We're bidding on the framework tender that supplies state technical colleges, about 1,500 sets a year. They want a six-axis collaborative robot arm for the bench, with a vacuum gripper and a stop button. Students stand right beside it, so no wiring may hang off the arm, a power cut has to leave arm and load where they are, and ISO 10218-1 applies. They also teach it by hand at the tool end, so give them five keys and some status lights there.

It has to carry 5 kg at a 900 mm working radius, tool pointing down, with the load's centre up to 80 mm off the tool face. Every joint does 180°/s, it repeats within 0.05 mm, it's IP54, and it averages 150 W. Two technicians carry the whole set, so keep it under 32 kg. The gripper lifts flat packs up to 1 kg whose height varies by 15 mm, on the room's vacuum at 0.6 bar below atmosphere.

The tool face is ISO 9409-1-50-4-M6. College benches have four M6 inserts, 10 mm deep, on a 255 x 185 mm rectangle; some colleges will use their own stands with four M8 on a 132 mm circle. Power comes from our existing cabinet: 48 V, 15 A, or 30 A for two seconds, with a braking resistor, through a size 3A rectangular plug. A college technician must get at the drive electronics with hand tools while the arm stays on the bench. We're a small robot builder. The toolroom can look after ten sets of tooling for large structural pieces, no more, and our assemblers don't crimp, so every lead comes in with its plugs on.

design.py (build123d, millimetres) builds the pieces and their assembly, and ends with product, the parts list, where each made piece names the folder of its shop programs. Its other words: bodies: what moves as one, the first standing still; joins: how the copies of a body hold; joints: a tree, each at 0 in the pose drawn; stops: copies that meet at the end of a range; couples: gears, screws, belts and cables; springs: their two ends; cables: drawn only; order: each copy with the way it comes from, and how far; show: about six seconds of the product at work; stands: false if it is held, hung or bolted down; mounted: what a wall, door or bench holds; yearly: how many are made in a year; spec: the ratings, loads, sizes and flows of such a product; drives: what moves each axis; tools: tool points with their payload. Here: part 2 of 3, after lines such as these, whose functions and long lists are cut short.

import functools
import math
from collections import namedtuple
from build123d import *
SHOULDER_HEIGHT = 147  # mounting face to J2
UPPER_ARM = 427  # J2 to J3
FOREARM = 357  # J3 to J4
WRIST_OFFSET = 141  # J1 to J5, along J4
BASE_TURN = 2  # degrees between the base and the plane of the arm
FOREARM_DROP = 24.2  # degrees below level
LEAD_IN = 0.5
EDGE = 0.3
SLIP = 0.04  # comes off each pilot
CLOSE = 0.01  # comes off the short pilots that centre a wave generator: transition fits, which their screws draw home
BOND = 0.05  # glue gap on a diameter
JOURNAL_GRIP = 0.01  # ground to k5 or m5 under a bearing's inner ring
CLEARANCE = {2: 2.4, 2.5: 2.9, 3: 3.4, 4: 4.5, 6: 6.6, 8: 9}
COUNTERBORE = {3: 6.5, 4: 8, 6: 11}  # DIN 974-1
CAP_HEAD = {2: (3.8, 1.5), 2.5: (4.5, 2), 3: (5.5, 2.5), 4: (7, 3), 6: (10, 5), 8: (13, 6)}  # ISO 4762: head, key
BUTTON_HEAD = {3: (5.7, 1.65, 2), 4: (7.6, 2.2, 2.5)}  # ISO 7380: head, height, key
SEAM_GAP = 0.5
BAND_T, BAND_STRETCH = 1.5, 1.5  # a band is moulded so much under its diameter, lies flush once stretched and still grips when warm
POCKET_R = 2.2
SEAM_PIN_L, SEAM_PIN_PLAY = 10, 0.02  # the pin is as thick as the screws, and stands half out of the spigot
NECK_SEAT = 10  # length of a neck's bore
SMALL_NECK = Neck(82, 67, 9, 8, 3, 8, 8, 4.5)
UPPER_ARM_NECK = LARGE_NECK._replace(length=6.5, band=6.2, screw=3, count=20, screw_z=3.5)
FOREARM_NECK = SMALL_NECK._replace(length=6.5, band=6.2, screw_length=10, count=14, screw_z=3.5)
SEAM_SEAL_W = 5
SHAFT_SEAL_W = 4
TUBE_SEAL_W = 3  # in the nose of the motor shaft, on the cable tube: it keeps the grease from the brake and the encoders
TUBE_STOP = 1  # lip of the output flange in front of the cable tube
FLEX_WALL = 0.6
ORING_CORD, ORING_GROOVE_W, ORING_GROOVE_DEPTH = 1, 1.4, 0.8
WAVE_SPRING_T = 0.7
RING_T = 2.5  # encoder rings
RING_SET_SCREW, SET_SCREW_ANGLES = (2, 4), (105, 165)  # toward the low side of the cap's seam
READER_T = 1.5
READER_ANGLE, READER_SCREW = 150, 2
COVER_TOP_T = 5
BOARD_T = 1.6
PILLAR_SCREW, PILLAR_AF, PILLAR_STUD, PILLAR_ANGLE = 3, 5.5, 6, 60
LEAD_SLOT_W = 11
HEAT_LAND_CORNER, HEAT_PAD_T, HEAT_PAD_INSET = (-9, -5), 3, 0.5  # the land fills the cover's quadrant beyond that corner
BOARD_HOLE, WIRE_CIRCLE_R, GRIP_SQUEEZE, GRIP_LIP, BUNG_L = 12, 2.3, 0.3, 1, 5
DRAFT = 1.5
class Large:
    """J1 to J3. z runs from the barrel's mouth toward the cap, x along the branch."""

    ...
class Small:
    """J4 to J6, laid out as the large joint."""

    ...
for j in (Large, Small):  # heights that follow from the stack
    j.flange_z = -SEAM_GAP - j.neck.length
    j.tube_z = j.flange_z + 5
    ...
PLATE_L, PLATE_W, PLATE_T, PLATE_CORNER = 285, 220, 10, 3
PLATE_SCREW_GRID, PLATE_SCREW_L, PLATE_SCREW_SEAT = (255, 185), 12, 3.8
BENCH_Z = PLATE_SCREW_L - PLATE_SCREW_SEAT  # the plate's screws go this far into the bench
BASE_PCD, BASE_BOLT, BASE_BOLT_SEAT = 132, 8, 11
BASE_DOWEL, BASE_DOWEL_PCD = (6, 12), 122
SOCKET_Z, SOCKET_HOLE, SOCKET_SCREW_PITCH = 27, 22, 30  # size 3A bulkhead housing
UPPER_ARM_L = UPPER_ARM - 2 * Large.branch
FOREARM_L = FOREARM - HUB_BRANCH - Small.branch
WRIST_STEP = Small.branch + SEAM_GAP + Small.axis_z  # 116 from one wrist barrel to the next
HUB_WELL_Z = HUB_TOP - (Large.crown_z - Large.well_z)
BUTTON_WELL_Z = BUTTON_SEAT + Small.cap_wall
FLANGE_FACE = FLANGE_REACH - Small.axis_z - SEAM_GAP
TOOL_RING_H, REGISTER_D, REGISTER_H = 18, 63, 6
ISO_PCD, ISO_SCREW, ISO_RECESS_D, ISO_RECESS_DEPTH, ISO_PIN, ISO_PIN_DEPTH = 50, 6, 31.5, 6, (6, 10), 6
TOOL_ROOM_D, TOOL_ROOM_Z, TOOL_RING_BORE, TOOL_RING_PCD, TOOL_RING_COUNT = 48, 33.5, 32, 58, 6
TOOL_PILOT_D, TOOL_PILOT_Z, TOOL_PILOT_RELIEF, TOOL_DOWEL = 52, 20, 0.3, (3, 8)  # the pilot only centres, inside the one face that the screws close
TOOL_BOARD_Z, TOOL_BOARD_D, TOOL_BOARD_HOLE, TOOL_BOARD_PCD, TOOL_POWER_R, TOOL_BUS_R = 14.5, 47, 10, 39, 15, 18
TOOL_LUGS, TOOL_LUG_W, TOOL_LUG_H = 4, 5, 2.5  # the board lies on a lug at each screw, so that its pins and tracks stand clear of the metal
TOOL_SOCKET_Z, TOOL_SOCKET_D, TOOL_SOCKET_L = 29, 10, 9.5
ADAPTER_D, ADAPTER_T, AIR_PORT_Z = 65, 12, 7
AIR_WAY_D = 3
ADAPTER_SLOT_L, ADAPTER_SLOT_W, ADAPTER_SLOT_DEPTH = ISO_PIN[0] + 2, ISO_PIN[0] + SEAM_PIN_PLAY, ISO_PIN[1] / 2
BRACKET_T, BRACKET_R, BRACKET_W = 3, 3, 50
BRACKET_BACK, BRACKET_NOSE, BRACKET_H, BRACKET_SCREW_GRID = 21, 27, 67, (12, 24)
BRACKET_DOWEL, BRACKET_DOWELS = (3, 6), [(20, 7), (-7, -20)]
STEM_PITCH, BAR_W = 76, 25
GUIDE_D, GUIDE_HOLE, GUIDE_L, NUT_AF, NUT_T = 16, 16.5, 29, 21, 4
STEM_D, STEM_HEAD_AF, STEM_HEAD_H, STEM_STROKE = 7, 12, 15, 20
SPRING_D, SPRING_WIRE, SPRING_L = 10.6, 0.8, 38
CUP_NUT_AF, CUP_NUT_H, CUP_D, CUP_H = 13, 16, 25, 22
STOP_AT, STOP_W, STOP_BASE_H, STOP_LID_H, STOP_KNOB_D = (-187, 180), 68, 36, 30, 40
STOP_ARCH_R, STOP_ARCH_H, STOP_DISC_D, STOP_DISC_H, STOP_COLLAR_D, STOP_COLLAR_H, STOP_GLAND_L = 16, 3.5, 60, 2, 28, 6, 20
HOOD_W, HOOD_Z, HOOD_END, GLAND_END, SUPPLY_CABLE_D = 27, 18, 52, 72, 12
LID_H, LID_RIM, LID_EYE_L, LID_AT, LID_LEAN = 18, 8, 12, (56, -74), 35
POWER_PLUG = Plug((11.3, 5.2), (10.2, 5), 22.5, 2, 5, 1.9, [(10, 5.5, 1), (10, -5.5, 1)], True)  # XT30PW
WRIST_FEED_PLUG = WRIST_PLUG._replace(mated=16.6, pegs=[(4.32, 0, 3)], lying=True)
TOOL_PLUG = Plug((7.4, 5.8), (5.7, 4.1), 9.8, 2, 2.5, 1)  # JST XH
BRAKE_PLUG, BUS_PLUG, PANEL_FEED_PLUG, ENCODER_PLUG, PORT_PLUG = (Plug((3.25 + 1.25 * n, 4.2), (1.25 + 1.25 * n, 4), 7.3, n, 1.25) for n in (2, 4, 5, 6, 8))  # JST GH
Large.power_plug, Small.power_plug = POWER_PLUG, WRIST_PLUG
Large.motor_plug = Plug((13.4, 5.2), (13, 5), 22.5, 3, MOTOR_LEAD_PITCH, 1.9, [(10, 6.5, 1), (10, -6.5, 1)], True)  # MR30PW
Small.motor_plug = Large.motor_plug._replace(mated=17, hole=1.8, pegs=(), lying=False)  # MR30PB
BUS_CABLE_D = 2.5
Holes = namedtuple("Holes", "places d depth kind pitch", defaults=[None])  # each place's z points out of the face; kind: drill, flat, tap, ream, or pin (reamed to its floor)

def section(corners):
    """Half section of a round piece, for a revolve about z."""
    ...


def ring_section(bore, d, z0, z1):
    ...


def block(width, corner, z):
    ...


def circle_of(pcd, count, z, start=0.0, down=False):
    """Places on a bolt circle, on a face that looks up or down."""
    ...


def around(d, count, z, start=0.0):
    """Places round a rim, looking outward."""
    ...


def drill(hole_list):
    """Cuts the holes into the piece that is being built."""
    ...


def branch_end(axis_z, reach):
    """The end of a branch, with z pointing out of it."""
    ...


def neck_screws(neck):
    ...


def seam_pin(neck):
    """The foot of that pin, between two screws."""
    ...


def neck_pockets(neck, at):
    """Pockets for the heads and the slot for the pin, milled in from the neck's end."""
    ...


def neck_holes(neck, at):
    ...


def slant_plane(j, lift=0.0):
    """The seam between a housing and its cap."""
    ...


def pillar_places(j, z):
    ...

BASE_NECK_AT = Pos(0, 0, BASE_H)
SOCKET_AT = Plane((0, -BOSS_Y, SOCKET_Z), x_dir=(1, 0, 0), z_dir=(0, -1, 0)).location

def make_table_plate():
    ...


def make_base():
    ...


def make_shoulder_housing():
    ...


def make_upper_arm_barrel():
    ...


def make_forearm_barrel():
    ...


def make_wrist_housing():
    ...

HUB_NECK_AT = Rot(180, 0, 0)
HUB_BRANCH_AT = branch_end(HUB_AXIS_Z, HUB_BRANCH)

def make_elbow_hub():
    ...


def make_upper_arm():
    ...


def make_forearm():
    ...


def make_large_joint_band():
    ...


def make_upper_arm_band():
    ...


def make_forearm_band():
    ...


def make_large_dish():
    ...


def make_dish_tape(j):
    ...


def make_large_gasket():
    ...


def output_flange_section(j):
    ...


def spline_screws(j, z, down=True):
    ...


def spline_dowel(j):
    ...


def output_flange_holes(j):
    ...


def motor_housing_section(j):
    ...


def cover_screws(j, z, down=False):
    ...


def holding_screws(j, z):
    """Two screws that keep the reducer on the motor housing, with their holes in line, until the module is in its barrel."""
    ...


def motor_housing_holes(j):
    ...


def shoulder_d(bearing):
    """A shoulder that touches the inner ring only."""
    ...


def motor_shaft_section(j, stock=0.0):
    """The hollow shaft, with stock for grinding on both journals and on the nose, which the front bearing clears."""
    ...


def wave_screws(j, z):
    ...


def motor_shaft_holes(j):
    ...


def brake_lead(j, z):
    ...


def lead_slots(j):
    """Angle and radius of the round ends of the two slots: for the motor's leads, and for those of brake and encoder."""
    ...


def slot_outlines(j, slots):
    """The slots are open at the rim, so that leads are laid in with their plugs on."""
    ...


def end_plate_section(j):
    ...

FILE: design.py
def end_plate_holes(j):
    return [
        Holes(cover_screws(j, j.cover_z), CLEARANCE[j.cover_screw], j.plate_t + 0.5, "drill"),
        Holes(circle_of(j.brake_pcd, 3, j.plate_back), j.brake_screw, 2 * j.brake_screw + 1.8, "tap"),
    ]


def brake_cover_section(j):
    outer, lip, top = j.tube_bearing[1], j.tube_bearing_z + j.tube_bearing[2], j.cover_top + j.heat_land
    return [
        (j.cover_bore, j.cover_z, EDGE), (j.motor_d, j.cover_z, EDGE), (j.motor_d, j.cover_seat), (j.cover_d, j.cover_seat),
        (j.cover_d, top, LEAD_IN), (outer - 2, top), (outer - 2, lip), (outer, lip), (outer, j.ceiling, EDGE), (j.cover_bore, j.ceiling),
    ]


def brake_cover_holes(j):
    return [
        Holes(cover_screws(j, j.cover_z, down=True), CLEARANCE[j.cover_screw], j.cover_seat - j.cover_z + 0.5, "drill"),
        Holes(pillar_places(j, j.cover_top), PILLAR_SCREW, COVER_TOP_T + 1.2, "tap"),
        Holes(circle_of(j.reader_pcd, 2, j.cover_top, READER_ANGLE), READER_SCREW, COVER_TOP_T + 1, "tap"),
    ]


def cable_tube_section(j):
    """It has no shoulder: with two set screws slackened, it draws out forward with the output flange."""
    glued, slid = j.tube_d - BOND, j.tube_d - SLIP
    return [
        (j.tube_bore, j.tube_z, EDGE), (glued, j.tube_z, EDGE), (glued, j.flange_floor), (j.tube_d, j.flange_floor + 1),
        (j.tube_d, j.ring_z - 2), (slid, j.ring_z - 1), (slid, j.tube_back, LEAD_IN), (j.tube_bore, j.tube_back, EDGE),
    ]


def make_output_flange(j):
    with BuildPart() as flange:
        revolve(section(output_flange_section(j)), Axis.Z)
        drill(output_flange_holes(j))
    return flange.part


def make_motor_housing(j):
    groove = ring_section(j.brim_bore - 2 * ORING_GROOVE_DEPTH, j.brim_bore, j.oring_z - ORING_GROOVE_W / 2, j.oring_z + ORING_GROOVE_W / 2)
    with BuildPart() as cup:
        revolve(section(motor_housing_section(j)), Axis.Z)
        revolve(groove, Axis.Z, mode=Mode.SUBTRACT)
        drill(motor_housing_holes(j))
    return cup.part


def make_motor_shaft(j):
    with BuildPart() as shaft:
        revolve(section(motor_shaft_section(j)), Axis.Z)
        with Locations(circle_of(j.shaft_square, 4, j.square_z)):  # the square that drives the brake disc
            Box(3, j.shaft_square, j.shaft_back - j.square_z, align=(Align.MIN, Align.CENTER, Align.MIN), mode=Mode.SUBTRACT)
        drill(motor_shaft_holes(j))
    return shaft.part


def make_end_plate(j):
    with BuildPart() as plate:
        revolve(section(end_plate_section(j)), Axis.Z)
        extrude(slot_outlines(j, lead_slots(j)[:1]), j.board_z, mode=Mode.SUBTRACT)
        drill(end_plate_holes(j))
    return plate.part


def make_brake_cover(j):
    with BuildPart() as cover:
        revolve(section(brake_cover_section(j)), Axis.Z)
        if j.heat_land:
            with BuildSketch(Plane.XY.offset(j.cover_top)):
                Circle(j.motor_d / 2)
                with Locations(HEAT_LAND_CORNER):
                    Rectangle(j.motor_d, j.motor_d, align=Align.MAX, mode=Mode.SUBTRACT)
            extrude(amount=j.heat_land, mode=Mode.SUBTRACT)
        extrude(slot_outlines(j, lead_slots(j)), j.board_z, mode=Mode.SUBTRACT)
        drill(brake_cover_holes(j))
    return cover.part


def heat_pad_outline():
    with BuildSketch() as sketch:
        Circle(Large.cover_d / 2 - HEAT_PAD_INSET)
        Circle(Large.tube_bearing[1] / 2 - HEAT_PAD_INSET, mode=Mode.SUBTRACT)
        with Locations(Vector(HEAT_LAND_CORNER) - (HEAT_PAD_INSET, HEAT_PAD_INSET)):
            Rectangle(Large.cover_d, Large.cover_d, align=Align.MAX, mode=Mode.INTERSECT)
    return sketch.face()


def make_heat_pad():
    """Soft ceramic-filled gap pad, 3 W/m K. MOSFETs and shunts sink into it, and it leads their heat into the cover at 1.2 K/W."""
    with BuildPart() as pad:
        extrude(heat_pad_outline(), HEAT_PAD_T)
    return pad.part


def make_cable_tube(j):
    with BuildPart() as tube:
        revolve(section(cable_tube_section(j)), Axis.Z)
    return tube.part


def pin_holes(plugs, size):
    """Holes for the pins and pegs of the heavy sockets."""
    tops = [Pos(0, 0, BOARD_T - plug.position.Z) * plug for plug in plugs]
    pins = [(0, (k - (size.poles - 1) / 2) * size.pitch, size.hole) for k in range(size.poles)]
    return [Holes([top * Pos(x, y) for top in tops], d, BOARD_T, "drill") for x, y, d in (*pins, *size.pegs)]


def drive_board_holes(j):
    return [
        *pin_holes(j.plugs["power plug"], j.power_plug),
        *pin_holes(j.plugs["motor plug"], j.motor_plug),
        *(pin_holes([WRIST_FEED], WRIST_FEED_PLUG) if j is Large else []),
        Holes([Pos(0, 0, BOARD_T)], BOARD_HOLE, BOARD_T, "drill"),
        Holes(pillar_places(j, BOARD_T), PILLAR_SCREW + 0.2, BOARD_T, "drill"),
    ]


def make_drive_board(j):
    length, width = j.motor_plug.socket
    with BuildPart() as board:
        with BuildSketch():
            Circle(j.board_d / 2)
            with Locations((j.board_flat, 0)):  # way for the harness down to the branch
                Rectangle(j.board_d, j.board_d, align=(Align.MIN, Align.CENTER), mode=Mode.SUBTRACT)
            with PolarLocations((j.lead_r + j.encoder_lead_r) / 2, 1, j.lead_angle + 180):  # each plug passes a window or notch, so that the board lifts off
                RectangleRounded(j.lead_r - j.encoder_lead_r + 4.5, ENCODER_PLUG.plug[1] + 1, 1, mode=Mode.SUBTRACT)
            if j.motor_plug.lying:
                with PolarLocations(j.board_d / 2, 1, j.lead_angle):
                    RectangleRounded(j.board_d - 2 * (j.motor_plug_r + j.motor_plug.mated), LEAD_SLOT_W, 1, mode=Mode.SUBTRACT)
            else:
                with PolarLocations(j.lead_r, 1, j.lead_angle):
                    RectangleRounded(width + 0.8, length + 0.8, 1, mode=Mode.SUBTRACT)
        extrude(amount=BOARD_T)
        drill(drive_board_holes(j))
    return board.part


def wire_place(wire, z, twist=0.0):
    """Where a wire of the harness lies in a cable tube: 0 and 1 are the 48 V pair, 2 is the bus cable."""
    return Rot(0, 0, 60 + 115 * wire + twist) * Pos(WIRE_CIRCLE_R, 0, z)


def wire_slits(power_wire_d):
    with BuildSketch() as sketch:
        for wire, d in enumerate((power_wire_d, power_wire_d, BUS_CABLE_D)):
            with Locations(wire_place(wire, 0)):
                Circle((d - GRIP_SQUEEZE) / 2)
                Rectangle(BOARD_HOLE, 0.6, align=(Align.MIN, Align.CENTER))
    return sketch.sketch


def make_wire_grip(power_wire_d):
    """A slit grommet in the drive board that grips the harness, so that its twist doesn't reach the plugs."""
    waist_d, lip_d, top = BOARD_HOLE + GRIP_SQUEEZE, BOARD_HOLE + 2 * GRIP_LIP, BOARD_T + GRIP_LIP
    with BuildPart() as grip:
        barb = [(0, -1.5), (BOARD_HOLE - 0.6, -1.5), (BOARD_HOLE + GRIP_LIP, -EDGE), (BOARD_HOLE + GRIP_LIP, 0)]
        revolve(section([*barb, (waist_d, 0), (waist_d, BOARD_T), (lip_d, BOARD_T), (lip_d, top, EDGE), (0, top)]), Axis.Z)
        extrude(wire_slits(power_wire_d), top, both=True, mode=Mode.SUBTRACT)
    return grip.part


def make_wire_bung(j, power_wire_d):
    """A slit bung in the output flange and its tube: the harness twists only between it and the grommet, clear of the tube's wall."""
    d, head = j.tube_bore + GRIP_SQUEEZE, j.tube_bore + 2 * GRIP_LIP
    with BuildPart() as bung:
        revolve(section([(0, -GRIP_LIP), (head, -GRIP_LIP, EDGE), (head, 0), (d, 0), (d, BUNG_L, LEAD_IN), (0, BUNG_L)]), Axis.Z)
        extrude(wire_slits(power_wire_d), BUNG_L, both=True, mode=Mode.SUBTRACT)
    return bung.part


# ---- Bought pieces of a joint
def race(j, side):
    """The V-shaped track of the crossed rollers, on the outer (1) or the inner (-1) ring."""
    d, z = j.spline_d + 0.05 * side, (j.spline_back + j.brim_z) / 2
    return [(d, z - j.roller), (d + 2 * j.roller, z), (d, z + j.roller)]


def make_output_bearing_outer(j):
    track = race(j, 1)
    bore = track[0][0]
    with BuildPart() as ring:
        corners = [(bore + 1, j.race_z), (bore + 1, j.spline_back + 0.5), (bore, j.spline_back + 0.5), *track, (bore, j.brim_z)]
        revolve(section([*corners, (j.reducer_d - SLIP, j.brim_z, EDGE), (j.reducer_d - SLIP, j.race_z, EDGE)]), Axis.Z)
        with Locations(circle_of(j.reducer_pcd, j.reducer_count, j.brim_z)):
            Hole(CLEARANCE[j.reducer_screw] / 2)
        with Locations(holding_screws(j, j.race_z)):
            CounterBoreHole(CLEARANCE[j.holding_screw[0]] / 2, CAP_HEAD[j.holding_screw[0]][0] / 2 + 0.2, j.holding_seat - j.race_z)
    return ring.part


def make_output_bearing_inner(j):
    track = race(j, -1)
    d, bore = track[0][0], j.flex_d + 3
    with BuildPart() as ring:
        revolve(section([(bore, j.spline_back), (d, j.spline_back), *track, (d, j.brim_z - 0.8), (bore, j.brim_z - 0.8)]), Axis.Z)
        with Locations(spline_screws(j, j.spline_back)):  # the flange screws clamp the circular spline to these threads
            Hole(j.reducer_screw / 2)
    return ring.part


def make_circular_spline(j):
    bore, rim, spigot = j.flex_d + 0.2, j.spline_d - SLIP, j.flex_d + 3 - CLOSE
    with BuildPart() as ring:
        corners = [(bore, j.spline_z), (rim, j.spline_z, LEAD_IN), (rim, j.spline_back), (spigot, j.spline_back)]
        revolve(section([*corners, (spigot, j.spline_back + 2, EDGE), (bore, j.spline_back + 2)]), Axis.Z)
        with Locations(spline_screws(j, j.spline_z)):
            Hole(CLEARANCE[j.reducer_screw] / 2)
        with Locations(spline_dowel(j)):
            Hole((j.dowel[0] + SLIP) / 2, j.dowel[1] / 2 + 1)
    return ring.part


def make_flexspline(j):
    bore, rim, skin = j.flex_d - 2 * FLEX_WALL, j.reducer_d - SLIP, j.brim_z + FLEX_WALL
    with BuildPart() as hat:
        cup = [(bore, skin), (bore, j.spline_z + 1), (j.flex_d, j.spline_z + 1), (j.flex_d, j.brim_z)]
        revolve(section([*cup, (rim, j.brim_z), (rim, j.brim_back, EDGE), (j.brim_bore, j.brim_back, LEAD_IN), (j.brim_bore, skin)]), Axis.Z)
        with Locations(circle_of(j.reducer_pcd, j.reducer_count, j.brim_z)):
            Hole(CLEARANCE[j.reducer_screw] / 2)
        with Locations(holding_screws(j, j.brim_z)):
            Hole(CLEARANCE[j.holding_screw[0]] / 2)
    return hat.part


def make_wave_generator(j):
    d, seat = j.flex_d - 2 * FLEX_WALL - 0.2, j.shaft_nose_d
    with BuildPart() as cam:
        corners = [(j.shaft_bore, j.wave_z), (d, j.wave_z, EDGE), (d, j.spline_back, EDGE), (seat, j.spline_back, EDGE), (seat, j.shaft_z), (j.shaft_bore, j.shaft_z)]
        revolve(section(corners), Axis.Z)
        for z in (j.wave_z, j.spline_back - 1):  # the cage of its thin ball bearing lies back from both faces
            revolve(ring_section(0.78 * d, 0.93 * d, z, z + 1), Axis.Z, mode=Mode.SUBTRACT)
        with Locations(wave_screws(j, j.wave_z)):
            Hole(CLEARANCE[j.wave_screw] / 2)
    return cam.part


def stator_slots(j):
    with BuildSketch(Plane.XY.offset(j.stack_z)) as slots:
        with PolarLocations((j.winding_d + j.stator_bore + 1) / 4, 18):
            Rectangle((j.winding_d - j.stator_bore) / 2 - 1.5, j.stator_bore / 10)
    return slots.sketch


def make_stator(j):
    with BuildPart() as stack:
        revolve(section([(j.stator_bore, j.stack_z), (j.stator_d, j.stack_z, EDGE), (j.stator_d, j.stack_z + j.stack), (j.stator_bore, j.stack_z + j.stack)]), Axis.Z)
        extrude(stator_slots(j), j.stack, mode=Mode.SUBTRACT)
    return stack.part


def make_winding(j):
    with BuildPart() as copper:
        for z, way in ((j.stack_z, -1), (j.stack_z + j.stack, 1)):
            end = z + way * j.overhang
            revolve(section([(j.stator_bore + 1, z), (j.winding_d, z), (j.winding_d, end, 0.8), (j.stator_bore + 1, end, 0.8)]), Axis.Z)
        extrude(stator_slots(j), j.stack)
    return copper.part


def make_rotor(j):
    d = j.stator_bore - 1.2
    with BuildPart() as rotor:
        revolve(section([(j.rotor_bore, j.stack_z, EDGE), (d, j.stack_z), (d, j.stack_z + j.stack), (j.rotor_bore, j.stack_z + j.stack)]), Axis.Z)
        with Locations(circle_of(d, 20, j.stack_z + j.stack / 2)):  # gaps between the twenty magnets
            Box(3, 0.8, j.stack, mode=Mode.SUBTRACT)
    return rotor.part


def ball_track(size, d):
    """The row of balls, where it runs in the inner ring's groove."""
    depth, middle = 0.12 * (size[1] - size[0]), size[2] / 2
    return [(d, middle - depth), (d - depth, middle - depth / 2), (d - depth, middle + depth / 2), (d, middle + depth)]


def make_bearing_inner(size):
    d = shoulder_d(size)
    with BuildPart() as ring:
        revolve(section([(size[0], 0, EDGE), (d, 0), *ball_track(size, d), (d, size[2]), (size[0], size[2], EDGE)]), Axis.Z)
    return ring.part


def make_bearing_outer(size):
    """Outer ring with balls and shields."""
    (d, outer, width), bore = size, shoulder_d(size) + 0.06
    shield = outer - 0.3 * (outer - d)
    with BuildPart() as ring:
        front = [(outer, 0, 0.2), (shield, 0), (shield, EDGE), (bore, EDGE)]
        revolve(section(front + ball_track(size, bore) + [(c[0], width - c[1], *c[2:]) for c in reversed(front)]), Axis.Z)
    return ring.part


def make_lip_seal(shaft, d, width):
    heel = shaft + 0.25 * (d - shaft)
    with BuildPart() as seal:
        lip = [(heel + 0.4, 1.2), (heel - 0.2, width - 0.8), (shaft, width - 0.8), (shaft, width - 1.6), (heel - 0.8, 0)]
        revolve(section([(d, 0, EDGE), (d, width, EDGE), (d - 2.2, width), (d - 2.2, 1.2), *lip]), Axis.Z)
    return seal.part


def make_o_ring(j):
    with BuildPart() as ring:
        Torus((j.brim_bore - ORING_CORD) / 2, ORING_CORD / 2)
    return ring.part


def make_wave_spring(j):
    """A flat ring at its working height."""
    with BuildPart() as washer:
        revolve(ring_section(j.rear_bearing[1] - 4, j.rear_bearing[1] - 0.6, 0, WAVE_SPRING_T), Axis.Z)
    return washer.part


def make_brake(j):
    """Friction plate, three spacers, armature and coil body."""
    bore, z = j.rear_bearing[0] + 6, j.plate_back
    with BuildPart() as brake:
        revolve(ring_section(bore, j.brake_d, z, z + 1.5), Axis.Z)
        revolve(ring_section(bore, j.brake_d, z + 4.2, j.brake_back), Axis.Z)
        revolve(ring_section(j.brake_d - 1, j.brake_d, z + 6.2, z + 6.6), Axis.Z, mode=Mode.SUBTRACT)
        with Locations(circle_of(j.brake_pcd, 3, z + 3)):
            Cylinder(0.9 * j.brake_screw, 4)
        with Locations(brake_lead(j, j.brake_back - 2) * Pos(-1.5, 0, 0)):  # lead outlet
            Box(5, 3, 4)
        with Locations(circle_of(j.brake_pcd, 3, j.brake_back)):
            CounterBoreHole(CLEARANCE[j.brake_screw] / 2, CAP_HEAD[j.brake_screw][0] / 2 + 0.2, j.brake_back - j.brake_seat)
    return brake.part


def make_brake_disc(j):
    """Its square hub slides on the shaft, free both ways."""
    d, z = j.rear_bearing[0], j.plate_back
    with BuildPart() as disc:
        revolve(ring_section(0, d + 4, z + 1, j.brake_back - 2), Axis.Z)
        revolve(ring_section(0, j.brake_pcd - 2 * j.brake_screw - 1, z + 1.6, z + 4.1), Axis.Z)
        with BuildSketch(Plane.XY.offset(z)):
            Circle(d / 2)
            Rectangle(j.shaft_square + BOND, j.shaft_square + BOND, mode=Mode.INTERSECT)
        extrude(amount=j.brake_length, mode=Mode.SUBTRACT)
    return disc.part


def set_screws(seat_d, size, z):
    """The top faces of two set screws whose tips bear on a seat."""
    return [around(seat_d + 2 * size[1], 1, z, angle)[0] for angle in SET_SCREW_ANGLES]


def ring_set_screws(j):
    return set_screws(j.ring_seat_d - SLIP, RING_SET_SCREW, (j.ring_seat_z + j.shaft_back) / 2)


def tube_set_screws(j):
    return set_screws(j.tube_d - SLIP, j.tube_set_screw, j.cover_top + 2)


def make_motor_encoder_ring(j):
    top, recess = j.ring_z + RING_T, j.output_ring_d + 2
    with BuildPart() as ring:
        hub = [(j.ring_seat_d, j.shaft_back), (j.ring_seat_d, j.ring_seat_z, 0.2)]
        revolve(section([*hub, (j.motor_ring_d, j.ring_seat_z), (j.motor_ring_d, top), (recess, top), (recess, j.shaft_back)]), Axis.Z)
        with Locations(ring_set_screws(j)):
            Cylinder(RING_SET_SCREW[0] / 2, j.motor_ring_d - j.ring_seat_d, mode=Mode.SUBTRACT)
    return ring.part


def make_output_encoder_ring(j):
    """Its sleeve runs in the cover's bearing, which sets the reader's gap, and is locked to the cable tube wherever that stands."""
    hub, sleeve, top = shoulder_d(j.tube_bearing), j.tube_bearing[0] + JOURNAL_GRIP, j.ring_z + RING_T
    with BuildPart() as ring:
        disc = [(j.tube_d, j.ring_z, LEAD_IN), (j.output_ring_d, j.ring_z), (j.output_ring_d, top), (hub, top), (hub, j.tube_bearing_z)]
        revolve(section([*disc, (sleeve, j.tube_bearing_z), (sleeve, j.tube_back, EDGE), (j.tube_d, j.tube_back)]), Axis.Z)
        with Locations(tube_set_screws(j)):
            Cylinder(j.tube_set_screw[0] / 2, 3 * j.tube_set_screw[1], mode=Mode.SUBTRACT)
    return ring.part


def make_encoder_reader(j):
    with BuildPart() as reader:
        with BuildSketch(Plane.XY.offset(j.ceiling)):
            Circle(j.reader_d / 2)
            SlotOverall(j.reader_pcd + 6, 6, rotation=READER_ANGLE)
            Circle(j.tube_bearing[1] / 2 - 1, mode=Mode.SUBTRACT)
            with PolarLocations(j.reader_pcd / 2, 2, READER_ANGLE):
                Circle(CLEARANCE[READER_SCREW] / 2, mode=Mode.SUBTRACT)
        extrude(amount=-READER_T)
        with Locations((j.motor_ring_d / 2 - 1.5, 0, j.ceiling - READER_T), (1 - j.output_ring_d / 2, 0, j.ceiling - READER_T)):  # one sensor over each ring
            Box(3, 3, 1)
    return reader.part


def plug_axis(size):
    """From a socket's pins along its plug and wires: up from the board, or along x where it lies."""
    return Pos(0, 0, size.socket[1] / 2) * Rot(0, 90, 0) if size.lying else Location()


def make_plug(size):
    """A board socket with its keyed plug, as one piece."""
    with BuildPart() as plug:
        for (length, width), reach in ((size.socket, 0.56 * size.mated), (size.plug, size.mated)):
            with BuildSketch(Plane(plug_axis(size))) as outline:
                Rectangle(width, length)
                chamfer(outline.vertices().group_by(Axis.Y)[-1], 1)
            extrude(amount=reach)
    return plug.part


# ---- Standard parts
def hexagon(af, z):
    with BuildSketch(Plane.XY.offset(z)) as sketch:
        RegularPolygon(af / 2, 6, major_radius=False)
    return sketch.sketch


def make_cap_screw(d, length):
    head, key = CAP_HEAD[d]
    with BuildPart() as screw:
        revolve(section([(0, -length), (d, -length, 0.12 * d), (d, 0), (head, 0), (head, d, 0.1 * d), (0, d)]), Axis.Z)
        extrude(hexagon(key, d), -0.55 * d, mode=Mode.SUBTRACT)
    return screw.part


def make_button_screw(d, length):
    head, height, key = BUTTON_HEAD[d]
    with BuildPart() as screw:
        revolve(section([(0, -length), (d, -length, 0.12 * d), (d, 0), (head, 0), (head, height), (0, height)]), Axis.Z)
        fillet(screw.edges().group_by(Axis.Z)[-1], 0.85 * height)
        extrude(hexagon(key, height), -0.7 * height, mode=Mode.SUBTRACT)
    return screw.part


def make_set_screw(d, length):
    with BuildPart() as screw:
        revolve(section([(0, -length), (d, -length, 0.12 * d), (d, 0), (0, 0)]), Axis.Z)
        extrude(hexagon(d / 2, 0), -0.4 * d, mode=Mode.SUBTRACT)
    return screw.part


def make_dowel(d, length):
    with BuildPart() as pin:
        revolve(section([(0, 0), (d, 0, 0.1 * d), (d, length, 0.1 * d), (0, length)]), Axis.Z)
    return pin.part


def pillar_thread(length):
    return min(length - 1, 8)


def make_pillar(length, stud):
    with BuildPart() as pillar:
        extrude(hexagon(PILLAR_AF, 0), length)
        revolve(section([(0, -stud), (PILLAR_SCREW, -stud, EDGE), (PILLAR_SCREW, 0), (0, 0)]), Axis.Z)
        with Locations((0, 0, length)):
            Hole(PILLAR_SCREW / 2, pillar_thread(length))
    return pillar.part


# ---- Tool ring and tool flange
def tool_ring_section():
    neck, slim = SMALL_NECK, SMALL_NECK.d - 2 * BAND_T
    return [
        (neck.bore, 0, EDGE), (slim, 0), (slim, neck.length), (neck.d, neck.length, EDGE), (neck.d, TOOL_RING_H, EDGE),
        (TOOL_PILOT_D - SLIP, TOOL_RING_H), (TOOL_PILOT_D - SLIP, TOOL_PILOT_Z, LEAD_IN), (TOOL_ROOM_D, TOOL_PILOT_Z, EDGE),
        (TOOL_ROOM_D, TOOL_BOARD_Z), (TOOL_RING_BORE, TOOL_BOARD_Z), (TOOL_RING_BORE, NECK_SEAT, EDGE), (neck.bore, NECK_SEAT),
    ]


def tool_ring_screws(z):
    return circle_of(TOOL_RING_PCD, TOOL_RING_COUNT, z, 30, down=True)


def tool_dowel(z, down=False):
    return circle_of(TOOL_RING_PCD, 1, z, 180, down)


def tool_board_screws(z):
    return circle_of(TOOL_BOARD_PCD, TOOL_LUGS, z)


def tool_ring_holes():
    return neck_holes(SMALL_NECK, Rot(180, 0, 0)) + [
        Holes(tool_ring_screws(NECK_SEAT), CLEARANCE[3], TOOL_RING_H - NECK_SEAT + 0.5, "drill"),
        Holes(tool_ring_screws(NECK_SEAT), COUNTERBORE[3], 3.2, "flat"),
        Holes(tool_board_screws(TOOL_BOARD_Z), 2, TOOL_BOARD_Z - NECK_SEAT + 1, "tap"),
        Holes(tool_dowel(TOOL_RING_H), TOOL_DOWEL[0], TOOL_DOWEL[1] / 2, "ream"),
    ]


def make_tool_ring():
    with BuildPart() as ring:
        revolve(section(tool_ring_section()), Axis.Z)
        with BuildSketch(Plane.XY.offset(TOOL_BOARD_Z)) as relief:
            Circle(TOOL_ROOM_D / 2)
            with PolarLocations(TOOL_ROOM_D / 2, TOOL_LUGS):
                SlotCenterToCenter(TOOL_ROOM_D - TOOL_BOARD_PCD, TOOL_LUG_W, mode=Mode.SUBTRACT)
            fillet(relief.vertices().group_by(lambda corner: Vector(corner).length)[-1], POCKET_R)
        extrude(amount=-TOOL_LUG_H, mode=Mode.SUBTRACT)
        add(neck_pockets(SMALL_NECK, Rot(180, 0, 0)), mode=Mode.SUBTRACT)
        drill(tool_ring_holes())
    return ring.part


TOOL_SOCKET_AT = around(SMALL_NECK.d - 1, 1, TOOL_SOCKET_Z)[0]


def tool_flange_section():
    d, step, floor = SMALL_NECK.d, FLANGE_FACE - REGISTER_H, FLANGE_FACE - ISO_RECESS_DEPTH
    relief = TOOL_PILOT_Z + TOOL_PILOT_RELIEF
    return [
        (0, TOOL_ROOM_Z), (TOOL_ROOM_D, TOOL_ROOM_Z), (TOOL_ROOM_D, relief, EDGE), (TOOL_PILOT_D, relief),
        (TOOL_PILOT_D, TOOL_RING_H, EDGE), (d, TOOL_RING_H, EDGE), (d, step, 0.8), (REGISTER_D, step),
        (REGISTER_D, FLANGE_FACE, LEAD_IN), (ISO_RECESS_D, FLANGE_FACE, LEAD_IN), (ISO_RECESS_D, floor), (0, floor),
    ]


def iso_pin(z):
    return circle_of(ISO_PCD, 1, z, 180)


def tool_flange_holes():
    mouth, wall = TOOL_SOCKET_AT * Pos(0, 0, 0.5), (SMALL_NECK.d - TOOL_ROOM_D) / 2
    return [
        Holes(tool_ring_screws(TOOL_RING_H), 3, 8.5, "tap"),
        Holes(tool_dowel(TOOL_RING_H, down=True), TOOL_DOWEL[0] + SEAM_PIN_PLAY, TOOL_DOWEL[1] / 2 + 1, "ream"),
        Holes(circle_of(ISO_PCD, 4, FLANGE_FACE, 45), ISO_SCREW, 7.8, "tap"),
        Holes(iso_pin(FLANGE_FACE), ISO_PIN[0], ISO_PIN_DEPTH, "ream"),
        Holes([TOOL_SOCKET_AT], 8, wall - 2, "tap", 1),  # M8 x 1 for the eight-pin socket
        Holes([mouth], TOOL_SOCKET_D + 1, 0.5, "flat"),
    ]


def make_tool_flange():
    with BuildPart() as flange:
        revolve(section(tool_flange_section()), Axis.Z)
        drill(tool_flange_holes())
    return flange.part

def make_tool_board():
    with BuildPart() as board:
        with BuildSketch():
            Circle(TOOL_BOARD_D / 2)
            Circle(TOOL_BOARD_HOLE / 2, mode=Mode.SUBTRACT)
            with Locations(tool_board_screws(0)):
                Circle(1.1, mode=Mode.SUBTRACT)
        extrude(amount=BOARD_T)
        drill(pin_holes([TOOL_POWER], TOOL_PLUG))
    return board.part


def make_tool_socket():
    """M8 panel socket with its dust cap on."""
    d = TOOL_SOCKET_D
    with BuildPart() as socket:
        revolve(section([(0, -7), (8, -7, LEAD_IN), (8, 0), (d, 0), (d, 2), (d - 1.5, 2), (d - 1.5, 2.6), (d, 2.6), (d, TOOL_SOCKET_L), (0, TOOL_SOCKET_L)]), Axis.Z)
        fillet(socket.edges().group_by(Axis.Z)[-1], 3.5)
    return socket.part


# ---- Suction tool
AIR_PORTS = [around(ADAPTER_D - 1, 1, AIR_PORT_Z, angle)[0] for angle in (0, 90)]
BRACKET_SCREWS = GridLocations(*BRACKET_SCREW_GRID, 2, 2).local_locations
BAR_Z = ADAPTER_T + BRACKET_H - BRACKET_T
GUIDE_TOP = -NUT_T - 0.5
GUIDE_END = GUIDE_TOP + GUIDE_L
CUP_NUT_Z = GUIDE_END + SPRING_L


def adapter_section():
    spigot = ISO_RECESS_D - SLIP
    return [(0, -4), (spigot, -4, LEAD_IN), (spigot, 0), (ADAPTER_D, 0, LEAD_IN), (ADAPTER_D, ADAPTER_T, LEAD_IN), (0, ADAPTER_T)]


def adapter_holes():
    mouths = [port * Pos(0, 0, 0.5) for port in AIR_PORTS]
    return [
        Holes(circle_of(ISO_PCD, 4, ADAPTER_T, 45), CLEARANCE[ISO_SCREW], ADAPTER_T + 0.5, "drill"),
        Holes(circle_of(ISO_PCD, 4, ADAPTER_T, 45), COUNTERBORE[ISO_SCREW], ISO_SCREW + 0.2, "flat"),
        Holes([Pos(0, 0, ADAPTER_T) * place for place in BRACKET_SCREWS], 4, 7, "tap"),
        Holes([Pos(*at, ADAPTER_T) for at in BRACKET_DOWELS], BRACKET_DOWEL[0], BRACKET_DOWEL[1] / 2, "ream"),
        Holes(AIR_PORTS, 5, 5.5, "tap"),
        Holes(AIR_PORTS, AIR_WAY_D, ADAPTER_D / 2, "drill"),
        *(Holes([mouth], 8, 0.5, "flat") for mouth in mouths),
    ]


def make_adapter_plate():
    with BuildPart() as plate:
        revolve(section(adapter_section()), Axis.Z)
        with BuildSketch(*iso_pin(0)):  # the spigot centres, and the flange's pin only clocks, in a radial slot
            SlotOverall(ADAPTER_SLOT_L, ADAPTER_SLOT_W)
        extrude(amount=ADAPTER_SLOT_DEPTH, mode=Mode.SUBTRACT)
        chamfer(plate.edges(Select.LAST).group_by(Axis.Z)[0], EDGE)
        drill(adapter_holes())
    return plate.part


def bracket_dowel_holes():
    return [Holes([Pos(*at, ADAPTER_T) * Rot(180, 0, 0) for at in BRACKET_DOWELS], BRACKET_DOWEL[0] + SLIP, BRACKET_T + 1, "ream")]


def make_tool_bracket():
    outer = BRACKET_R + BRACKET_T
    root = outer - BRACKET_BACK
    with BuildPart() as bracket:
        with BuildSketch(Plane.XZ):  # the back with both bends
            with Locations((0, ADAPTER_T + BRACKET_H / 2)):
                RectangleRounded(2 * BRACKET_BACK, BRACKET_H, outer)
                RectangleRounded(2 * (BRACKET_BACK - BRACKET_T), BRACKET_H - 2 * BRACKET_T, BRACKET_R, mode=Mode.SUBTRACT)
        extrude(amount=BRACKET_W / 2, both=True)
        split(bisect_by=Plane.YZ.offset(root), keep=Keep.BOTTOM)
        with BuildSketch(Plane.XY.offset(ADAPTER_T)) as leg:
            with Locations((root, 0)):
                Rectangle(BRACKET_NOSE - root, BRACKET_W, align=(Align.MIN, Align.CENTER))
            fillet(leg.vertices().group_by(Axis.X)[-1], BAR_W / 2)
            with Locations(BRACKET_SCREWS):
                Circle(CLEARANCE[4] / 2, mode=Mode.SUBTRACT)
        extrude(amount=BRACKET_T)
        with BuildSketch(Plane.XY.offset(BAR_Z)):
            Rectangle(-2 * root, BRACKET_W)
            SlotCenterToCenter(STEM_PITCH, BAR_W, rotation=90)
            with GridLocations(0, STEM_PITCH, 1, 2):
                Circle(GUIDE_HOLE / 2, mode=Mode.SUBTRACT)
            with Locations(BRACKET_SCREWS):  # a driver reaches the screws through these
                Circle(CLEARANCE[4] / 2, mode=Mode.SUBTRACT)
        extrude(amount=BRACKET_T)
        drill(bracket_dowel_holes())
    return bracket.part


def make_stem_guide():
    with BuildPart() as guide:
        revolve(section([(STEM_D + 0.06, GUIDE_TOP), (GUIDE_D, GUIDE_TOP, LEAD_IN), (GUIDE_D, GUIDE_END, LEAD_IN), (STEM_D + 0.06, GUIDE_END)]), Axis.Z)
    return guide.part


def make_guide_nut():
    with BuildPart() as nut:
        extrude(hexagon(NUT_AF, 0), NUT_T)
        revolve(section([(GUIDE_D, 0), (NUT_AF + 3, 0, 0.8), (NUT_AF + 3, NUT_T, 0.8), (GUIDE_D, NUT_T)]), Axis.Z, mode=Mode.INTERSECT)
    return nut.part


def make_stem():
    top = GUIDE_TOP - STEM_HEAD_H
    with BuildPart() as stem:
        extrude(hexagon(STEM_HEAD_AF, top), STEM_HEAD_H)
        revolve(section([(0, GUIDE_TOP), (STEM_D, GUIDE_TOP), (STEM_D, CUP_NUT_Z), (6, CUP_NUT_Z), (6, CUP_NUT_Z + 8, LEAD_IN), (0, CUP_NUT_Z + 8)]), Axis.Z)
        with Locations((0, 0, top)):
            Hole(2.5, 6)
            Hole(AIR_WAY_D / 2)
    return stem.part


def make_stem_spring():
    with BuildPart() as spring:
        revolve(ring_section(SPRING_D - 2 * SPRING_WIRE, SPRING_D, 0, SPRING_L), Axis.Z)
    return spring.part


def make_cup_nut():
    """Hexagon with a nipple for the cup, and a sleeve inside the spring that ends the stroke."""
    sleeve = STEM_STROKE - SPRING_L
    with BuildPart() as nut:
        extrude(hexagon(CUP_NUT_AF, 0), CUP_NUT_H)
        revolve(ring_section(STEM_D + 0.1, SPRING_D - 2 * SPRING_WIRE - 0.3, sleeve, 0), Axis.Z)
        nipple = [(0, 0), (7, 0), (7, 5.6), (9, 6.1), (7, 8), (0, 8)]  # its barb sits inside the first fold
        revolve(section([(d, CUP_NUT_H + z) for d, z in nipple]), Axis.Z)
        revolve(ring_section(0, 6, 0, 10), Axis.Z, mode=Mode.SUBTRACT)
        Hole(AIR_WAY_D / 2)
    return nut.part


def make_bellows_cup():
    with BuildPart() as cup:
        outside = [(13, 0), (13, 5), (CUP_D, 11.5), (CUP_D, 13), (15, 17), (CUP_D - 1, CUP_H - 0.8), (CUP_D - 1, CUP_H)]
        revolve(section([(6.6, 0), *outside, (CUP_D - 3, CUP_H), (11, 17), (CUP_D - 4, 12.3), (6.6, 5.5)]), Axis.Z)
    return cup.part


def make_straight_fitting():
    with BuildPart() as fitting:
        revolve(section([(0, -4), (5, -4, LEAD_IN), (5, 0), (7.5, 0), (7.5, 1), (8.6, 1), (8.6, 10), (6, 10), (6, 11), (8, 11), (8, 12), (0, 12)]), Axis.Z)
        extrude(hexagon(9, 1), 4)
        Hole(1.25)
        with Locations((0, 0, 12)):
            Hole(2, 9)
    return fitting.part


def make_elbow_fitting():
    with BuildPart() as fitting:
        revolve(section([(0, -4), (5, -4, LEAD_IN), (5, 0), (7.5, 0), (7.5, 1), (9, 1), (9, 15, 1.5), (0, 15)]), Axis.Z)
        arm = section([(0, 0), (7, 0), (7, 5), (8.6, 5), (8.6, 13), (6, 13), (6, 14), (8, 14), (8, 15), (4, 15), (4, 5), (0, 5)])
        revolve(Pos(0, 0, 9.5) * Rot(90, 0, 0) * arm, Axis((0, 0, 9.5), (0, 1, 0)))
        revolve(ring_section(0, 2.5, -4, 11), Axis.Z, mode=Mode.SUBTRACT)
        with Locations(Pos(0, -3, 9.5) * Rot(90, 0, 0)):
            Hole(1, 3)
    return fitting.part


# ---- Supply connector, a size 3A rectangular housing, and the stop button
def make_base_socket():
    with BuildPart() as socket:
        with BuildSketch() as foot:
            w, ear = HOOD_W / 2 + 0.5, SOCKET_SCREW_PITCH / 2 + 6
            Polygon((w, -12), (w, 12), (0, ear), (-w, 12), (-w, -12), (0, -ear), align=None)
            fillet(foot.vertices(), 4)
            with PolarLocations(SOCKET_SCREW_PITCH / 2, 2, 90):
                Circle(CLEARANCE[3] / 2, mode=Mode.SUBTRACT)
        extrude(amount=3)
        extrude(block(HOOD_W - 3.5, 3, 3), HOOD_Z - 3)
        extrude(block(HOOD_W - 7, 2, HOOD_Z), -8, mode=Mode.SUBTRACT)
        with Locations(Pos(0, 0, 7) * Rot(0, 90, 0)):  # pivots of the lever
            Cylinder(2, HOOD_W + 5)
    return socket.part


def make_socket_lever():
    """A stirrup over the hood, locked on its two studs."""
    with BuildPart() as lever:
        with BuildSketch(Plane.YZ) as side:
            Polygon((-4, 3.5), (4, 3.5), (19.5, 19), (19.5, 27), (-4, 27), align=None)
            fillet(side.vertices(), 1.5)
            with Locations((0, 7)):
                Circle(2, mode=Mode.SUBTRACT)
            with Locations((0, HOOD_Z + 8)):
                SlotCenterToCenter(6, 4, rotation=90, mode=Mode.SUBTRACT)
        extrude(amount=HOOD_W / 2 + 1.7, both=True)
        Box(HOOD_W + 0.6, 36.4, 60, mode=Mode.SUBTRACT)
        with Locations(Pos(0, 18.9, 25) * Rot(-35, 0, 0)):  # thumb tab
            Box(HOOD_W / 2, 1.2, 7, align=(Align.CENTER, Align.CENTER, Align.MIN))
    return lever.part


def make_plug_hood():
    with BuildPart() as hood:
        extrude(block(HOOD_W, 4, HOOD_Z), 14)
        loft([block(HOOD_W, 4, HOOD_Z + 14), block(HOOD_W - 2, 9, HOOD_END)])
        extrude(block(HOOD_W - 7, 2, HOOD_Z), -8)
        with Locations(Pos(0, 0, HOOD_Z + 5) * Rot(0, 90, 0)):
            Cylinder(2, HOOD_W + 5)
    return hood.part


def make_plug_gland():
    with BuildPart() as gland:
        revolve(section([(0, HOOD_END), (20, HOOD_END), (20, GLAND_END), (0, GLAND_END)]), Axis.Z)
        fillet(gland.edges().group_by(Axis.Z)[-1], 3.5)
        extrude(hexagon(22, HOOD_END), 4)
        extrude(hexagon(22, HOOD_END + 8), 7)
    return gland.part


def make_socket_lid():
    with BuildPart() as lid:
        extrude(block(HOOD_W - 1.5, 3.5, 0), LID_H)
        fillet(lid.edges().group_by(Axis.Z)[-1], 1.5)
        extrude(block(HOOD_W, 4, 0), LID_RIM)
        with Locations(Pos(0, 0, 5) * Rot(0, 90, 0)):
            Cylinder(2, HOOD_W + 5)
        extrude(block(HOOD_W - 4, 2, 0), LID_H - 2, mode=Mode.SUBTRACT)
        with BuildSketch(Plane.XY.offset(LID_H)):  # eye of the tether, under its rivet
            Circle(4)
            Trapezoid(6, LID_EYE_L, 82, align=(Align.CENTER, Align.MIN))
        extrude(amount=1.6)
        revolve(section([(0, LID_H), (4.5, LID_H), (4.5, LID_H + 2.5, 0.6), (0, LID_H + 2.5)]), Axis.Z)
    return lid.part


def stop_arch():
    """Over the gland, the box's wall rises into the lid."""
    with BuildSketch(Plane.XZ.offset(STOP_W / 2)) as sketch:
        with Locations((0, STOP_BASE_H + STOP_ARCH_H - STOP_ARCH_R)):
            Circle(STOP_ARCH_R)
        split(bisect_by=Plane.XZ.offset(-STOP_BASE_H), keep=Keep.BOTTOM)
    return sketch.sketch


def make_stop_box():
    with BuildPart() as gland:
        revolve(section([(0, -2), (17, -2), (17, STOP_GLAND_L), (0, STOP_GLAND_L)]), Axis.Z)
        fillet(gland.edges().group_by(Axis.Z)[-1], 4)
        extrude(hexagon(22, -2), 6)
        extrude(hexagon(19, 8), 7)
    with BuildPart() as box:
        extrude(block(STOP_W, 7, STOP_BASE_H), -STOP_BASE_H, taper=DRAFT)
        extrude(stop_arch(), -2)
        add(Pos(0, -STOP_W / 2, STOP_BASE_H / 2) * Rot(90, 0, 0) * gland.part)
    return box.part


def make_stop_lid():
    top = STOP_BASE_H + STOP_LID_H
    with BuildPart() as lid:
        extrude(block(STOP_W, 7, STOP_BASE_H), STOP_LID_H - STOP_DISC_H)
        chamfer(lid.edges().group_by(Axis.Z)[-1], 2)
        revolve(section([(0, top - STOP_DISC_H), (STOP_DISC_D, top - STOP_DISC_H), (STOP_DISC_D, top, LEAD_IN), (0, top)]), Axis.Z)
        extrude(stop_arch(), -2, mode=Mode.SUBTRACT)
    return lid.part


def make_stop_collar():
    z = STOP_BASE_H + STOP_LID_H
    with BuildPart() as collar:
        revolve(ring_section(0, STOP_COLLAR_D, z, z + STOP_COLLAR_H), Axis.Z)
    return collar.part


def make_stop_knob():
    z, skirt = STOP_BASE_H + STOP_LID_H + STOP_COLLAR_H, STOP_COLLAR_D + 2
    with BuildPart() as knob:
        revolve(section([(0, z), (skirt, z), (skirt, z + 7), (STOP_KNOB_D, z + 8), (STOP_KNOB_D, z + 13), (0, z + 13)]), Axis.Z)
        fillet(knob.edges().group_by(Axis.Z)[-1], 3)
    return knob.part


# ---- Where the links stand
def frame(origin, x, z):
    return Plane(origin, x_dir=x, z_dir=z).location


ALONG_FOREARM = Vector(math.cos(math.radians(FOREARM_DROP)), 0, -math.sin(math.radians(FOREARM_DROP)))
SHOULDER = Vector(0, 0, BENCH_Z + PLATE_T + SHOULDER_HEIGHT)
ELBOW = SHOULDER + (0, 0, UPPER_ARM)
WRIST = ELBOW + ALONG_FOREARM * FOREARM + (0, -WRIST_OFFSET, 0)
PLATE = Pos(0, 0, BENCH_Z) * Rot(0, 0, BASE_TURN)
BASE = PLATE * Pos(0, 0, PLATE_T)
J1 = frame(SHOULDER - (0, 0, Large.axis_z), (0, -1, 0), (0, 0, 1))
J2 = frame(SHOULDER - (0, Large.branch + SEAM_GAP, 0), (0, 0, 1), (0, -1, 0))
J3 = frame(ELBOW - (0, Large.branch + SEAM_GAP, 0), (0, 0, -1), (0, -1, 0))
HUB = frame(ELBOW - (0, Large.branch, 0), ALONG_FOREARM, (0, 1, 0))
J4 = frame(WRIST + (0, Small.branch + SEAM_GAP, 0), -ALONG_FOREARM, (0, 1, 0))
J5 = frame(WRIST + (Small.axis_z, 0, 0), (0, 1, 0), (-1, 0, 0))
J6 = frame(WRIST + (WRIST_STEP, 0, -Small.axis_z), (-1, 0, 0), (0, 0, 1))
RING = frame(J6.position - (0, 0, SEAM_GAP), (1, 0, 0), (0, 0, -1))
TOOL = RING * Pos(0, 0, FLANGE_FACE)
LARGE_BRANCH, SMALL_BRANCH = branch_end(Large.axis_z, Large.branch), branch_end(Small.axis_z, Small.branch)
FLIP = Rot(180, 0, 0)

# Each joint: its barrel, and the neck that its output flange sits in
Large.barrels, Large.necks = [J1, J2, J3], [BASE * BASE_NECK_AT, J1 * LARGE_BRANCH, HUB * HUB_NECK_AT]
Small.barrels, Small.necks = [J4, J5, J6], [J5 * SMALL_BRANCH, J6 * SMALL_BRANCH, RING * FLIP]
UPPER_ARM_NECKS, FOREARM_NECKS = [J2 * LARGE_BRANCH, J3 * LARGE_BRANCH], [HUB * HUB_BRANCH_AT, J4 * SMALL_BRANCH]
PANEL = J6 * Pos(0, 0, BUTTON_WELL_Z)
SOCKET = BASE * SOCKET_AT
LID_RISE = (HOOD_W / 2 - 4) * (math.cos(math.radians(LID_LEAN)) + math.sin(math.radians(LID_LEAN))) + 4
LID = BASE * Pos(*LID_AT, LID_RISE) * Rot(90, 0, 0) * Rot(0, 0, LID_LEAN)
STOP = Pos(*STOP_AT, BENCH_Z)
STEMS = [TOOL * Pos(0, side * STEM_PITCH / 2, BAR_Z) for side in (1, -1)]

Screws = namedtuple("Screws", "d length frames places")


def facing_in(angle, r, z):
    return Rot(0, 0, angle) * Pos(r, 0, z) * Rot(0, 0, 180)


def twist_between(at, neighbour):
    """How far the wires turn in a joint's tube, to reach the next board side by side."""
    across = Plane(at.inverse() * neighbour).y_dir
    return math.degrees(math.atan2(-across.X, across.Y))


Large.twists, Small.twists = [0, twist_between(J2, J1), twist_between(J3, J4)], [twist_between(J4, J5), twist_between(J5, J6), 0]
WRIST_FEED, PANEL_FEED = facing_in(115, 38, Large.board_top), facing_in(313, 29, Small.board_top)  # sockets that only J3 and J6 are fitted with
TOOL_BOARD_TOP = TOOL_BOARD_Z + BOARD_T
TOOL_POWER = Rot(0, 0, 130) * Pos(TOOL_POWER_R, 0, TOOL_BOARD_TOP)
TOOL_BUS, TOOL_PORT = facing_in(220, TOOL_BUS_R, TOOL_BOARD_TOP), Pos(10.5, 0, TOOL_BOARD_TOP)
for j in (Large, Small):
    j.outputs = [neck * Pos(0, 0, SEAM_GAP) for neck in j.necks]
    j.bungs = [at * Pos(0, 0, j.tube_z - TUBE_STOP) * Rot(0, 0, twist) for at, twist in zip(j.barrels, j.twists)]
    j.plugs = {  # of each pair, the first serves the cable tube and the second the branch
        "power plug": [facing_in(*j.power_at, j.board_top), Pos(*j.branch_power_at, j.board_top)],
        "bus plug": [facing_in(*j.bus_at, j.board_top), Pos(*j.branch_bus_at, j.board_top)],
        "motor plug": circle_of(2 * j.motor_plug_r, 1, j.board_top, j.lead_angle),
        "brake plug": [facing_in(*j.brake_at, j.board_top)],
        "encoder plug": [facing_in(*j.encoder_at, j.board_top)],
    }
    j.screws = {
        "brake screw": Screws(j.brake_screw, j.brake_screw_length, j.barrels, circle_of(j.brake_pcd, 3, j.brake_seat)),
        "reader screw": Screws(READER_SCREW, 6, j.barrels, circle_of(j.reader_pcd, 2, j.ceiling - READER_T, READER_ANGLE, down=True)),
        "cover screw": Screws(j.cover_screw, j.cover_screw_length, j.barrels, cover_screws(j, j.cover_seat)),
        "cam screw": Screws(j.wave_screw, j.wave_screw_length, j.barrels, wave_screws(j, j.wave_z)),
        "holding screw": Screws(*j.holding_screw, j.barrels, holding_screws(j, j.holding_seat)),
        "reducer screw": Screws(j.reducer_screw, j.reducer_screw_length, j.barrels, circle_of(j.reducer_pcd, j.reducer_count, j.race_z, down=True)),
        "flange screw": Screws(j.reducer_screw, j.spline_screw_length, j.outputs, spline_screws(j, j.flange_z + j.reducer_screw + 0.2)),
        "neck screw": Screws(j.neck.screw, j.neck.screw_length, j.necks, neck_screws(j.neck)),
    }


def fitted(piece, frames, places=(Location(),)):
    """A copy of the piece at each place, in each of the frames."""
    return [at * place * piece for at in frames for place in places]


def screw_ring(j, name):
    screws = j.screws[name]
    return fitted(make_cap_screw(screws.d, screws.length), screws.frames, screws.places)


if __name__ == "__main__":
    large_dish, lid_screw = make_large_dish(), make_button_screw(PILLAR_SCREW, 8)
    assembly = Compound(children=[
        PLATE * make_table_plate(),  # Table plate-1
        *fitted(make_cap_screw(6, PLATE_SCREW_L), [PLATE * Pos(0, 0, PLATE_SCREW_SEAT)], GridLocations(*PLATE_SCREW_GRID, 2, 2).local_locations),  # Table screw
        *fitted(make_dowel(*BASE_DOWEL), [BASE], circle_of(BASE_DOWEL_PCD, 2, -BASE_DOWEL[1] / 2)),  # Base dowel
        BASE * make_base(),  # Base-1
        *fitted(make_cap_screw(BASE_BOLT, 20), [BASE], circle_of(BASE_PCD, 4, BASE_BOLT_SEAT, 45)),  # Base bolt
        SOCKET * make_base_socket(),  # Base socket-1
        *fitted(lid_screw, [SOCKET], circle_of(SOCKET_SCREW_PITCH, 2, 3, 90)),  # Socket screw
        SOCKET * make_socket_lever(),  # Socket lever-1
        SOCKET * make_plug_hood(),  # Plug hood-1
        SOCKET * make_plug_gland(),  # Plug gland-1
        LID * make_socket_lid(),  # Socket lid-1
        STOP * make_stop_box(),  # Stop box-1
        STOP * make_stop_lid(),  # Stop box lid-1
        STOP * make_stop_collar(),  # Stop collar-1
        STOP * make_stop_knob(),  # Stop button-1
        J1 * make_shoulder_housing(),  # Shoulder housing-1
        *fitted(make_upper_arm_barrel(), [J2, J3]),  # Upper arm barrel
        UPPER_ARM_NECKS[0] * Pos(0, 0, UPPER_ARM_L / 2) * make_upper_arm(),  # Upper arm-1
        *fitted(make_dowel(UPPER_ARM_NECK.screw, SEAM_PIN_L), UPPER_ARM_NECKS, seam_pin(UPPER_ARM_NECK)),  # Upper arm pin
        *fitted(make_cap_screw(UPPER_ARM_NECK.screw, UPPER_ARM_NECK.screw_length), UPPER_ARM_NECKS, neck_screws(UPPER_ARM_NECK)),  # Upper arm screw
        *fitted(make_upper_arm_band(), UPPER_ARM_NECKS),  # Upper arm band
        HUB * make_elbow_hub(),  # Elbow hub-1
        HUB * Pos(0, 0, HUB_WELL_Z) * make_dish_tape(Large),  # Hub tape-1
        HUB * Pos(0, 0, HUB_WELL_Z) * large_dish,  # Hub cover-1
        FOREARM_NECKS[0] * Pos(0, 0, FOREARM_L / 2) * make_forearm(),  # Forearm-1
        *fitted(make_dowel(FOREARM_NECK.screw, SEAM_PIN_L), FOREARM_NECKS, seam_pin(FOREARM_NECK)),  # Forearm pin
        *fitted(make_cap_screw(FOREARM_NECK.screw, FOREARM_NECK.screw_length), FOREARM_NECKS, neck_screws(FOREARM_NECK)),  # Forearm screw
        *fitted(make_forearm_band(), FOREARM_NECKS),  # Forearm band
        J4 * make_forearm_barrel(),  # Forearm barrel-1
        *fitted(make_wrist_housing(), [J5, J6]),  # Wrist housing
        *fitted(make_motor_housing(Large), Large.barrels),  # Large motor housing
        *fitted(make_o_ring(Large), Large.barrels, [Pos(0, 0, Large.oring_z)]),  # Large O-ring
        *fitted(make_lip_seal(Large.shaft_nose_d - CLOSE, Large.shaft_seal_d, SHAFT_SEAL_W), Large.barrels, [Pos(0, 0, Large.shaft_seal_z + SHAFT_SEAL_W) * FLIP]),  # Large shaft seal
        *fitted(make_bearing_outer(Large.front_bearing), Large.barrels, [Pos(0, 0, Large.front_z)]),  # Large front bearing outer ring
        *fitted(make_bearing_inner(Large.front_bearing), Large.barrels, [Pos(0, 0, Large.front_z)]),  # Large front bearing inner ring
        *fitted(make_stator(Large), Large.barrels),  # Large stator
        *fitted(make_winding(Large), Large.barrels),  # Large winding
        *fitted(make_motor_shaft(Large), Large.barrels),  # Large motor shaft
        *fitted(make_lip_seal(Large.tube_d, Large.tube_seal_d, TUBE_SEAL_W), Large.barrels, [Pos(0, 0, Large.shaft_z + TUBE_SEAL_W) * FLIP]),  # Large tube seal
        *fitted(make_rotor(Large), Large.barrels),  # Large rotor
        *fitted(make_bearing_outer(Large.rear_bearing), Large.barrels, [Pos(0, 0, Large.rear_z)]),  # Large rear bearing outer ring
        *fitted(make_bearing_inner(Large.rear_bearing), Large.barrels, [Pos(0, 0, Large.rear_z)]),  # Large rear bearing inner ring
        *fitted(make_wave_spring(Large), Large.barrels, [Pos(0, 0, Large.rear_z + Large.rear_bearing[2])]),  # Large wave washer
        *fitted(make_end_plate(Large), Large.barrels),  # Large end plate
        *fitted(make_brake(Large), Large.barrels),  # Large brake
        *fitted(make_brake_disc(Large), Large.barrels),  # Large brake disc
        *screw_ring(Large, "brake screw"),  # Large brake screw
        *fitted(make_motor_encoder_ring(Large), Large.barrels),  # Large motor encoder ring
        *fitted(make_set_screw(*RING_SET_SCREW), Large.barrels, ring_set_screws(Large)),  # Large ring set screw
        *fitted(make_cable_tube(Large), Large.outputs),  # Large cable tube
        *fitted(make_output_encoder_ring(Large), Large.barrels),  # Large output encoder ring
        *fitted(make_set_screw(*Large.tube_set_screw), Large.barrels, tube_set_screws(Large)),  # Large tube set screw
        *fitted(make_brake_cover(Large), Large.barrels),  # Large brake cover
        *fitted(make_bearing_outer(Large.tube_bearing), Large.barrels, [Pos(0, 0, Large.tube_bearing_z)]),  # Large tube bearing outer ring
        *fitted(make_bearing_inner(Large.tube_bearing), Large.outputs, [Pos(0, 0, Large.tube_bearing_z)]),  # Large tube bearing inner ring
        *fitted(make_encoder_reader(Large), Large.barrels),  # Large encoder reader
        *screw_ring(Large, "reader screw"),  # Large reader screw
        *screw_ring(Large, "cover screw"),  # Large cover screw
        *fitted(make_flexspline(Large), Large.barrels),  # Large flexspline
        *fitted(make_output_bearing_outer(Large), Large.barrels),  # Large output bearing outer ring
        *fitted(make_output_bearing_inner(Large), Large.outputs),  # Large output bearing inner ring
        *fitted(make_circular_spline(Large), Large.outputs),  # Large circular spline
        *fitted(make_wave_generator(Large), Large.barrels),  # Large wave generator
        *screw_ring(Large, "cam screw"),  # Large cam screw
        *screw_ring(Large, "holding screw"),  # Large holding screw
        *fitted(make_dowel(*Large.dowel), Large.barrels, circle_of(Large.reducer_pcd, 1, Large.seat_z - Large.dowel[1] / 2, 180 / Large.reducer_count)),  # Large barrel dowel
        *screw_ring(Large, "reducer screw"),  # Large reducer screw
        *fitted(make_lip_seal(Large.land_d, Large.seam_seal_d, SEAM_SEAL_W), Large.barrels, [Pos(0, 0, SEAM_GAP)]),  # Large seam seal
        *fitted(make_output_flange(Large), Large.outputs),  # Large output flange
        *fitted(make_dowel(*Large.dowel), Large.outputs, [spline_dowel(Large)[0] * Pos(0, 0, -Large.dowel[1] / 2)]),  # Large flange dowel
        *fitted(make_dowel(Large.neck.screw, SEAM_PIN_L), Large.necks, seam_pin(Large.neck)),  # Large seam pin
        *screw_ring(Large, "flange screw"),  # Large flange screw
        *screw_ring(Large, "neck screw"),  # Large neck screw
        *fitted(make_large_joint_band(), Large.necks),  # Large joint band
        *fitted(make_pillar(Large.low_pillar, PILLAR_STUD), Large.barrels, pillar_places(Large, Large.cover_top)),  # Large board pillar
        *fitted(make_heat_pad(), Large.barrels, [Pos(0, 0, Large.cover_top + Large.heat_land)]),  # Thermal pad
        *fitted(make_drive_board(Large), Large.barrels, [Pos(0, 0, Large.board_z)]),  # Large drive board
        *fitted(make_plug(POWER_PLUG), Large.barrels, Large.plugs["power plug"]),  # Large power plug
        *fitted(make_plug(BUS_PLUG), Large.barrels, Large.plugs["bus plug"]),  # Large bus plug
        *fitted(make_plug(Large.motor_plug), Large.barrels, Large.plugs["motor plug"]),  # Large motor plug
        *fitted(make_plug(BRAKE_PLUG), Large.barrels, Large.plugs["brake plug"]),  # Large brake plug
        *fitted(make_plug(ENCODER_PLUG), Large.barrels, Large.plugs["encoder plug"]),  # Large encoder plug
        *fitted(make_large_gasket(), Large.barrels, [slant_plane(Large).location]),  # Large gasket
        *fitted(make_motor_housing(Small), Small.barrels),  # Small motor housing
        *fitted(make_o_ring(Small), Small.barrels, [Pos(0, 0, Small.oring_z)]),  # Small O-ring
        *fitted(make_lip_seal(Small.shaft_nose_d - CLOSE, Small.shaft_seal_d, SHAFT_SEAL_W), Small.barrels, [Pos(0, 0, Small.shaft_seal_z + SHAFT_SEAL_W) * FLIP]),  # Small shaft seal
        *fitted(make_bearing_outer(Small.front_bearing), Small.barrels, [Pos(0, 0, Small.front_z)]),  # Small front bearing outer ring
        *fitted(make_bearing_inner(Small.front_bearing), Small.barrels, [Pos(0, 0, Small.front_z)]),  # Small front bearing inner ring
        *fitted(make_stator(Small), Small.barrels),  # Small stator
        *fitted(make_winding(Small), Small.barrels),  # Small winding
        *fitted(make_motor_shaft(Small), Small.barrels),  # Small motor shaft
        *fitted(make_lip_seal(Small.tube_d, Small.tube_seal_d, TUBE_SEAL_W), Small.barrels, [Pos(0, 0, Small.shaft_z + TUBE_SEAL_W) * FLIP]),  # Small tube seal
        *fitted(make_rotor(Small), Small.barrels),  # Small rotor
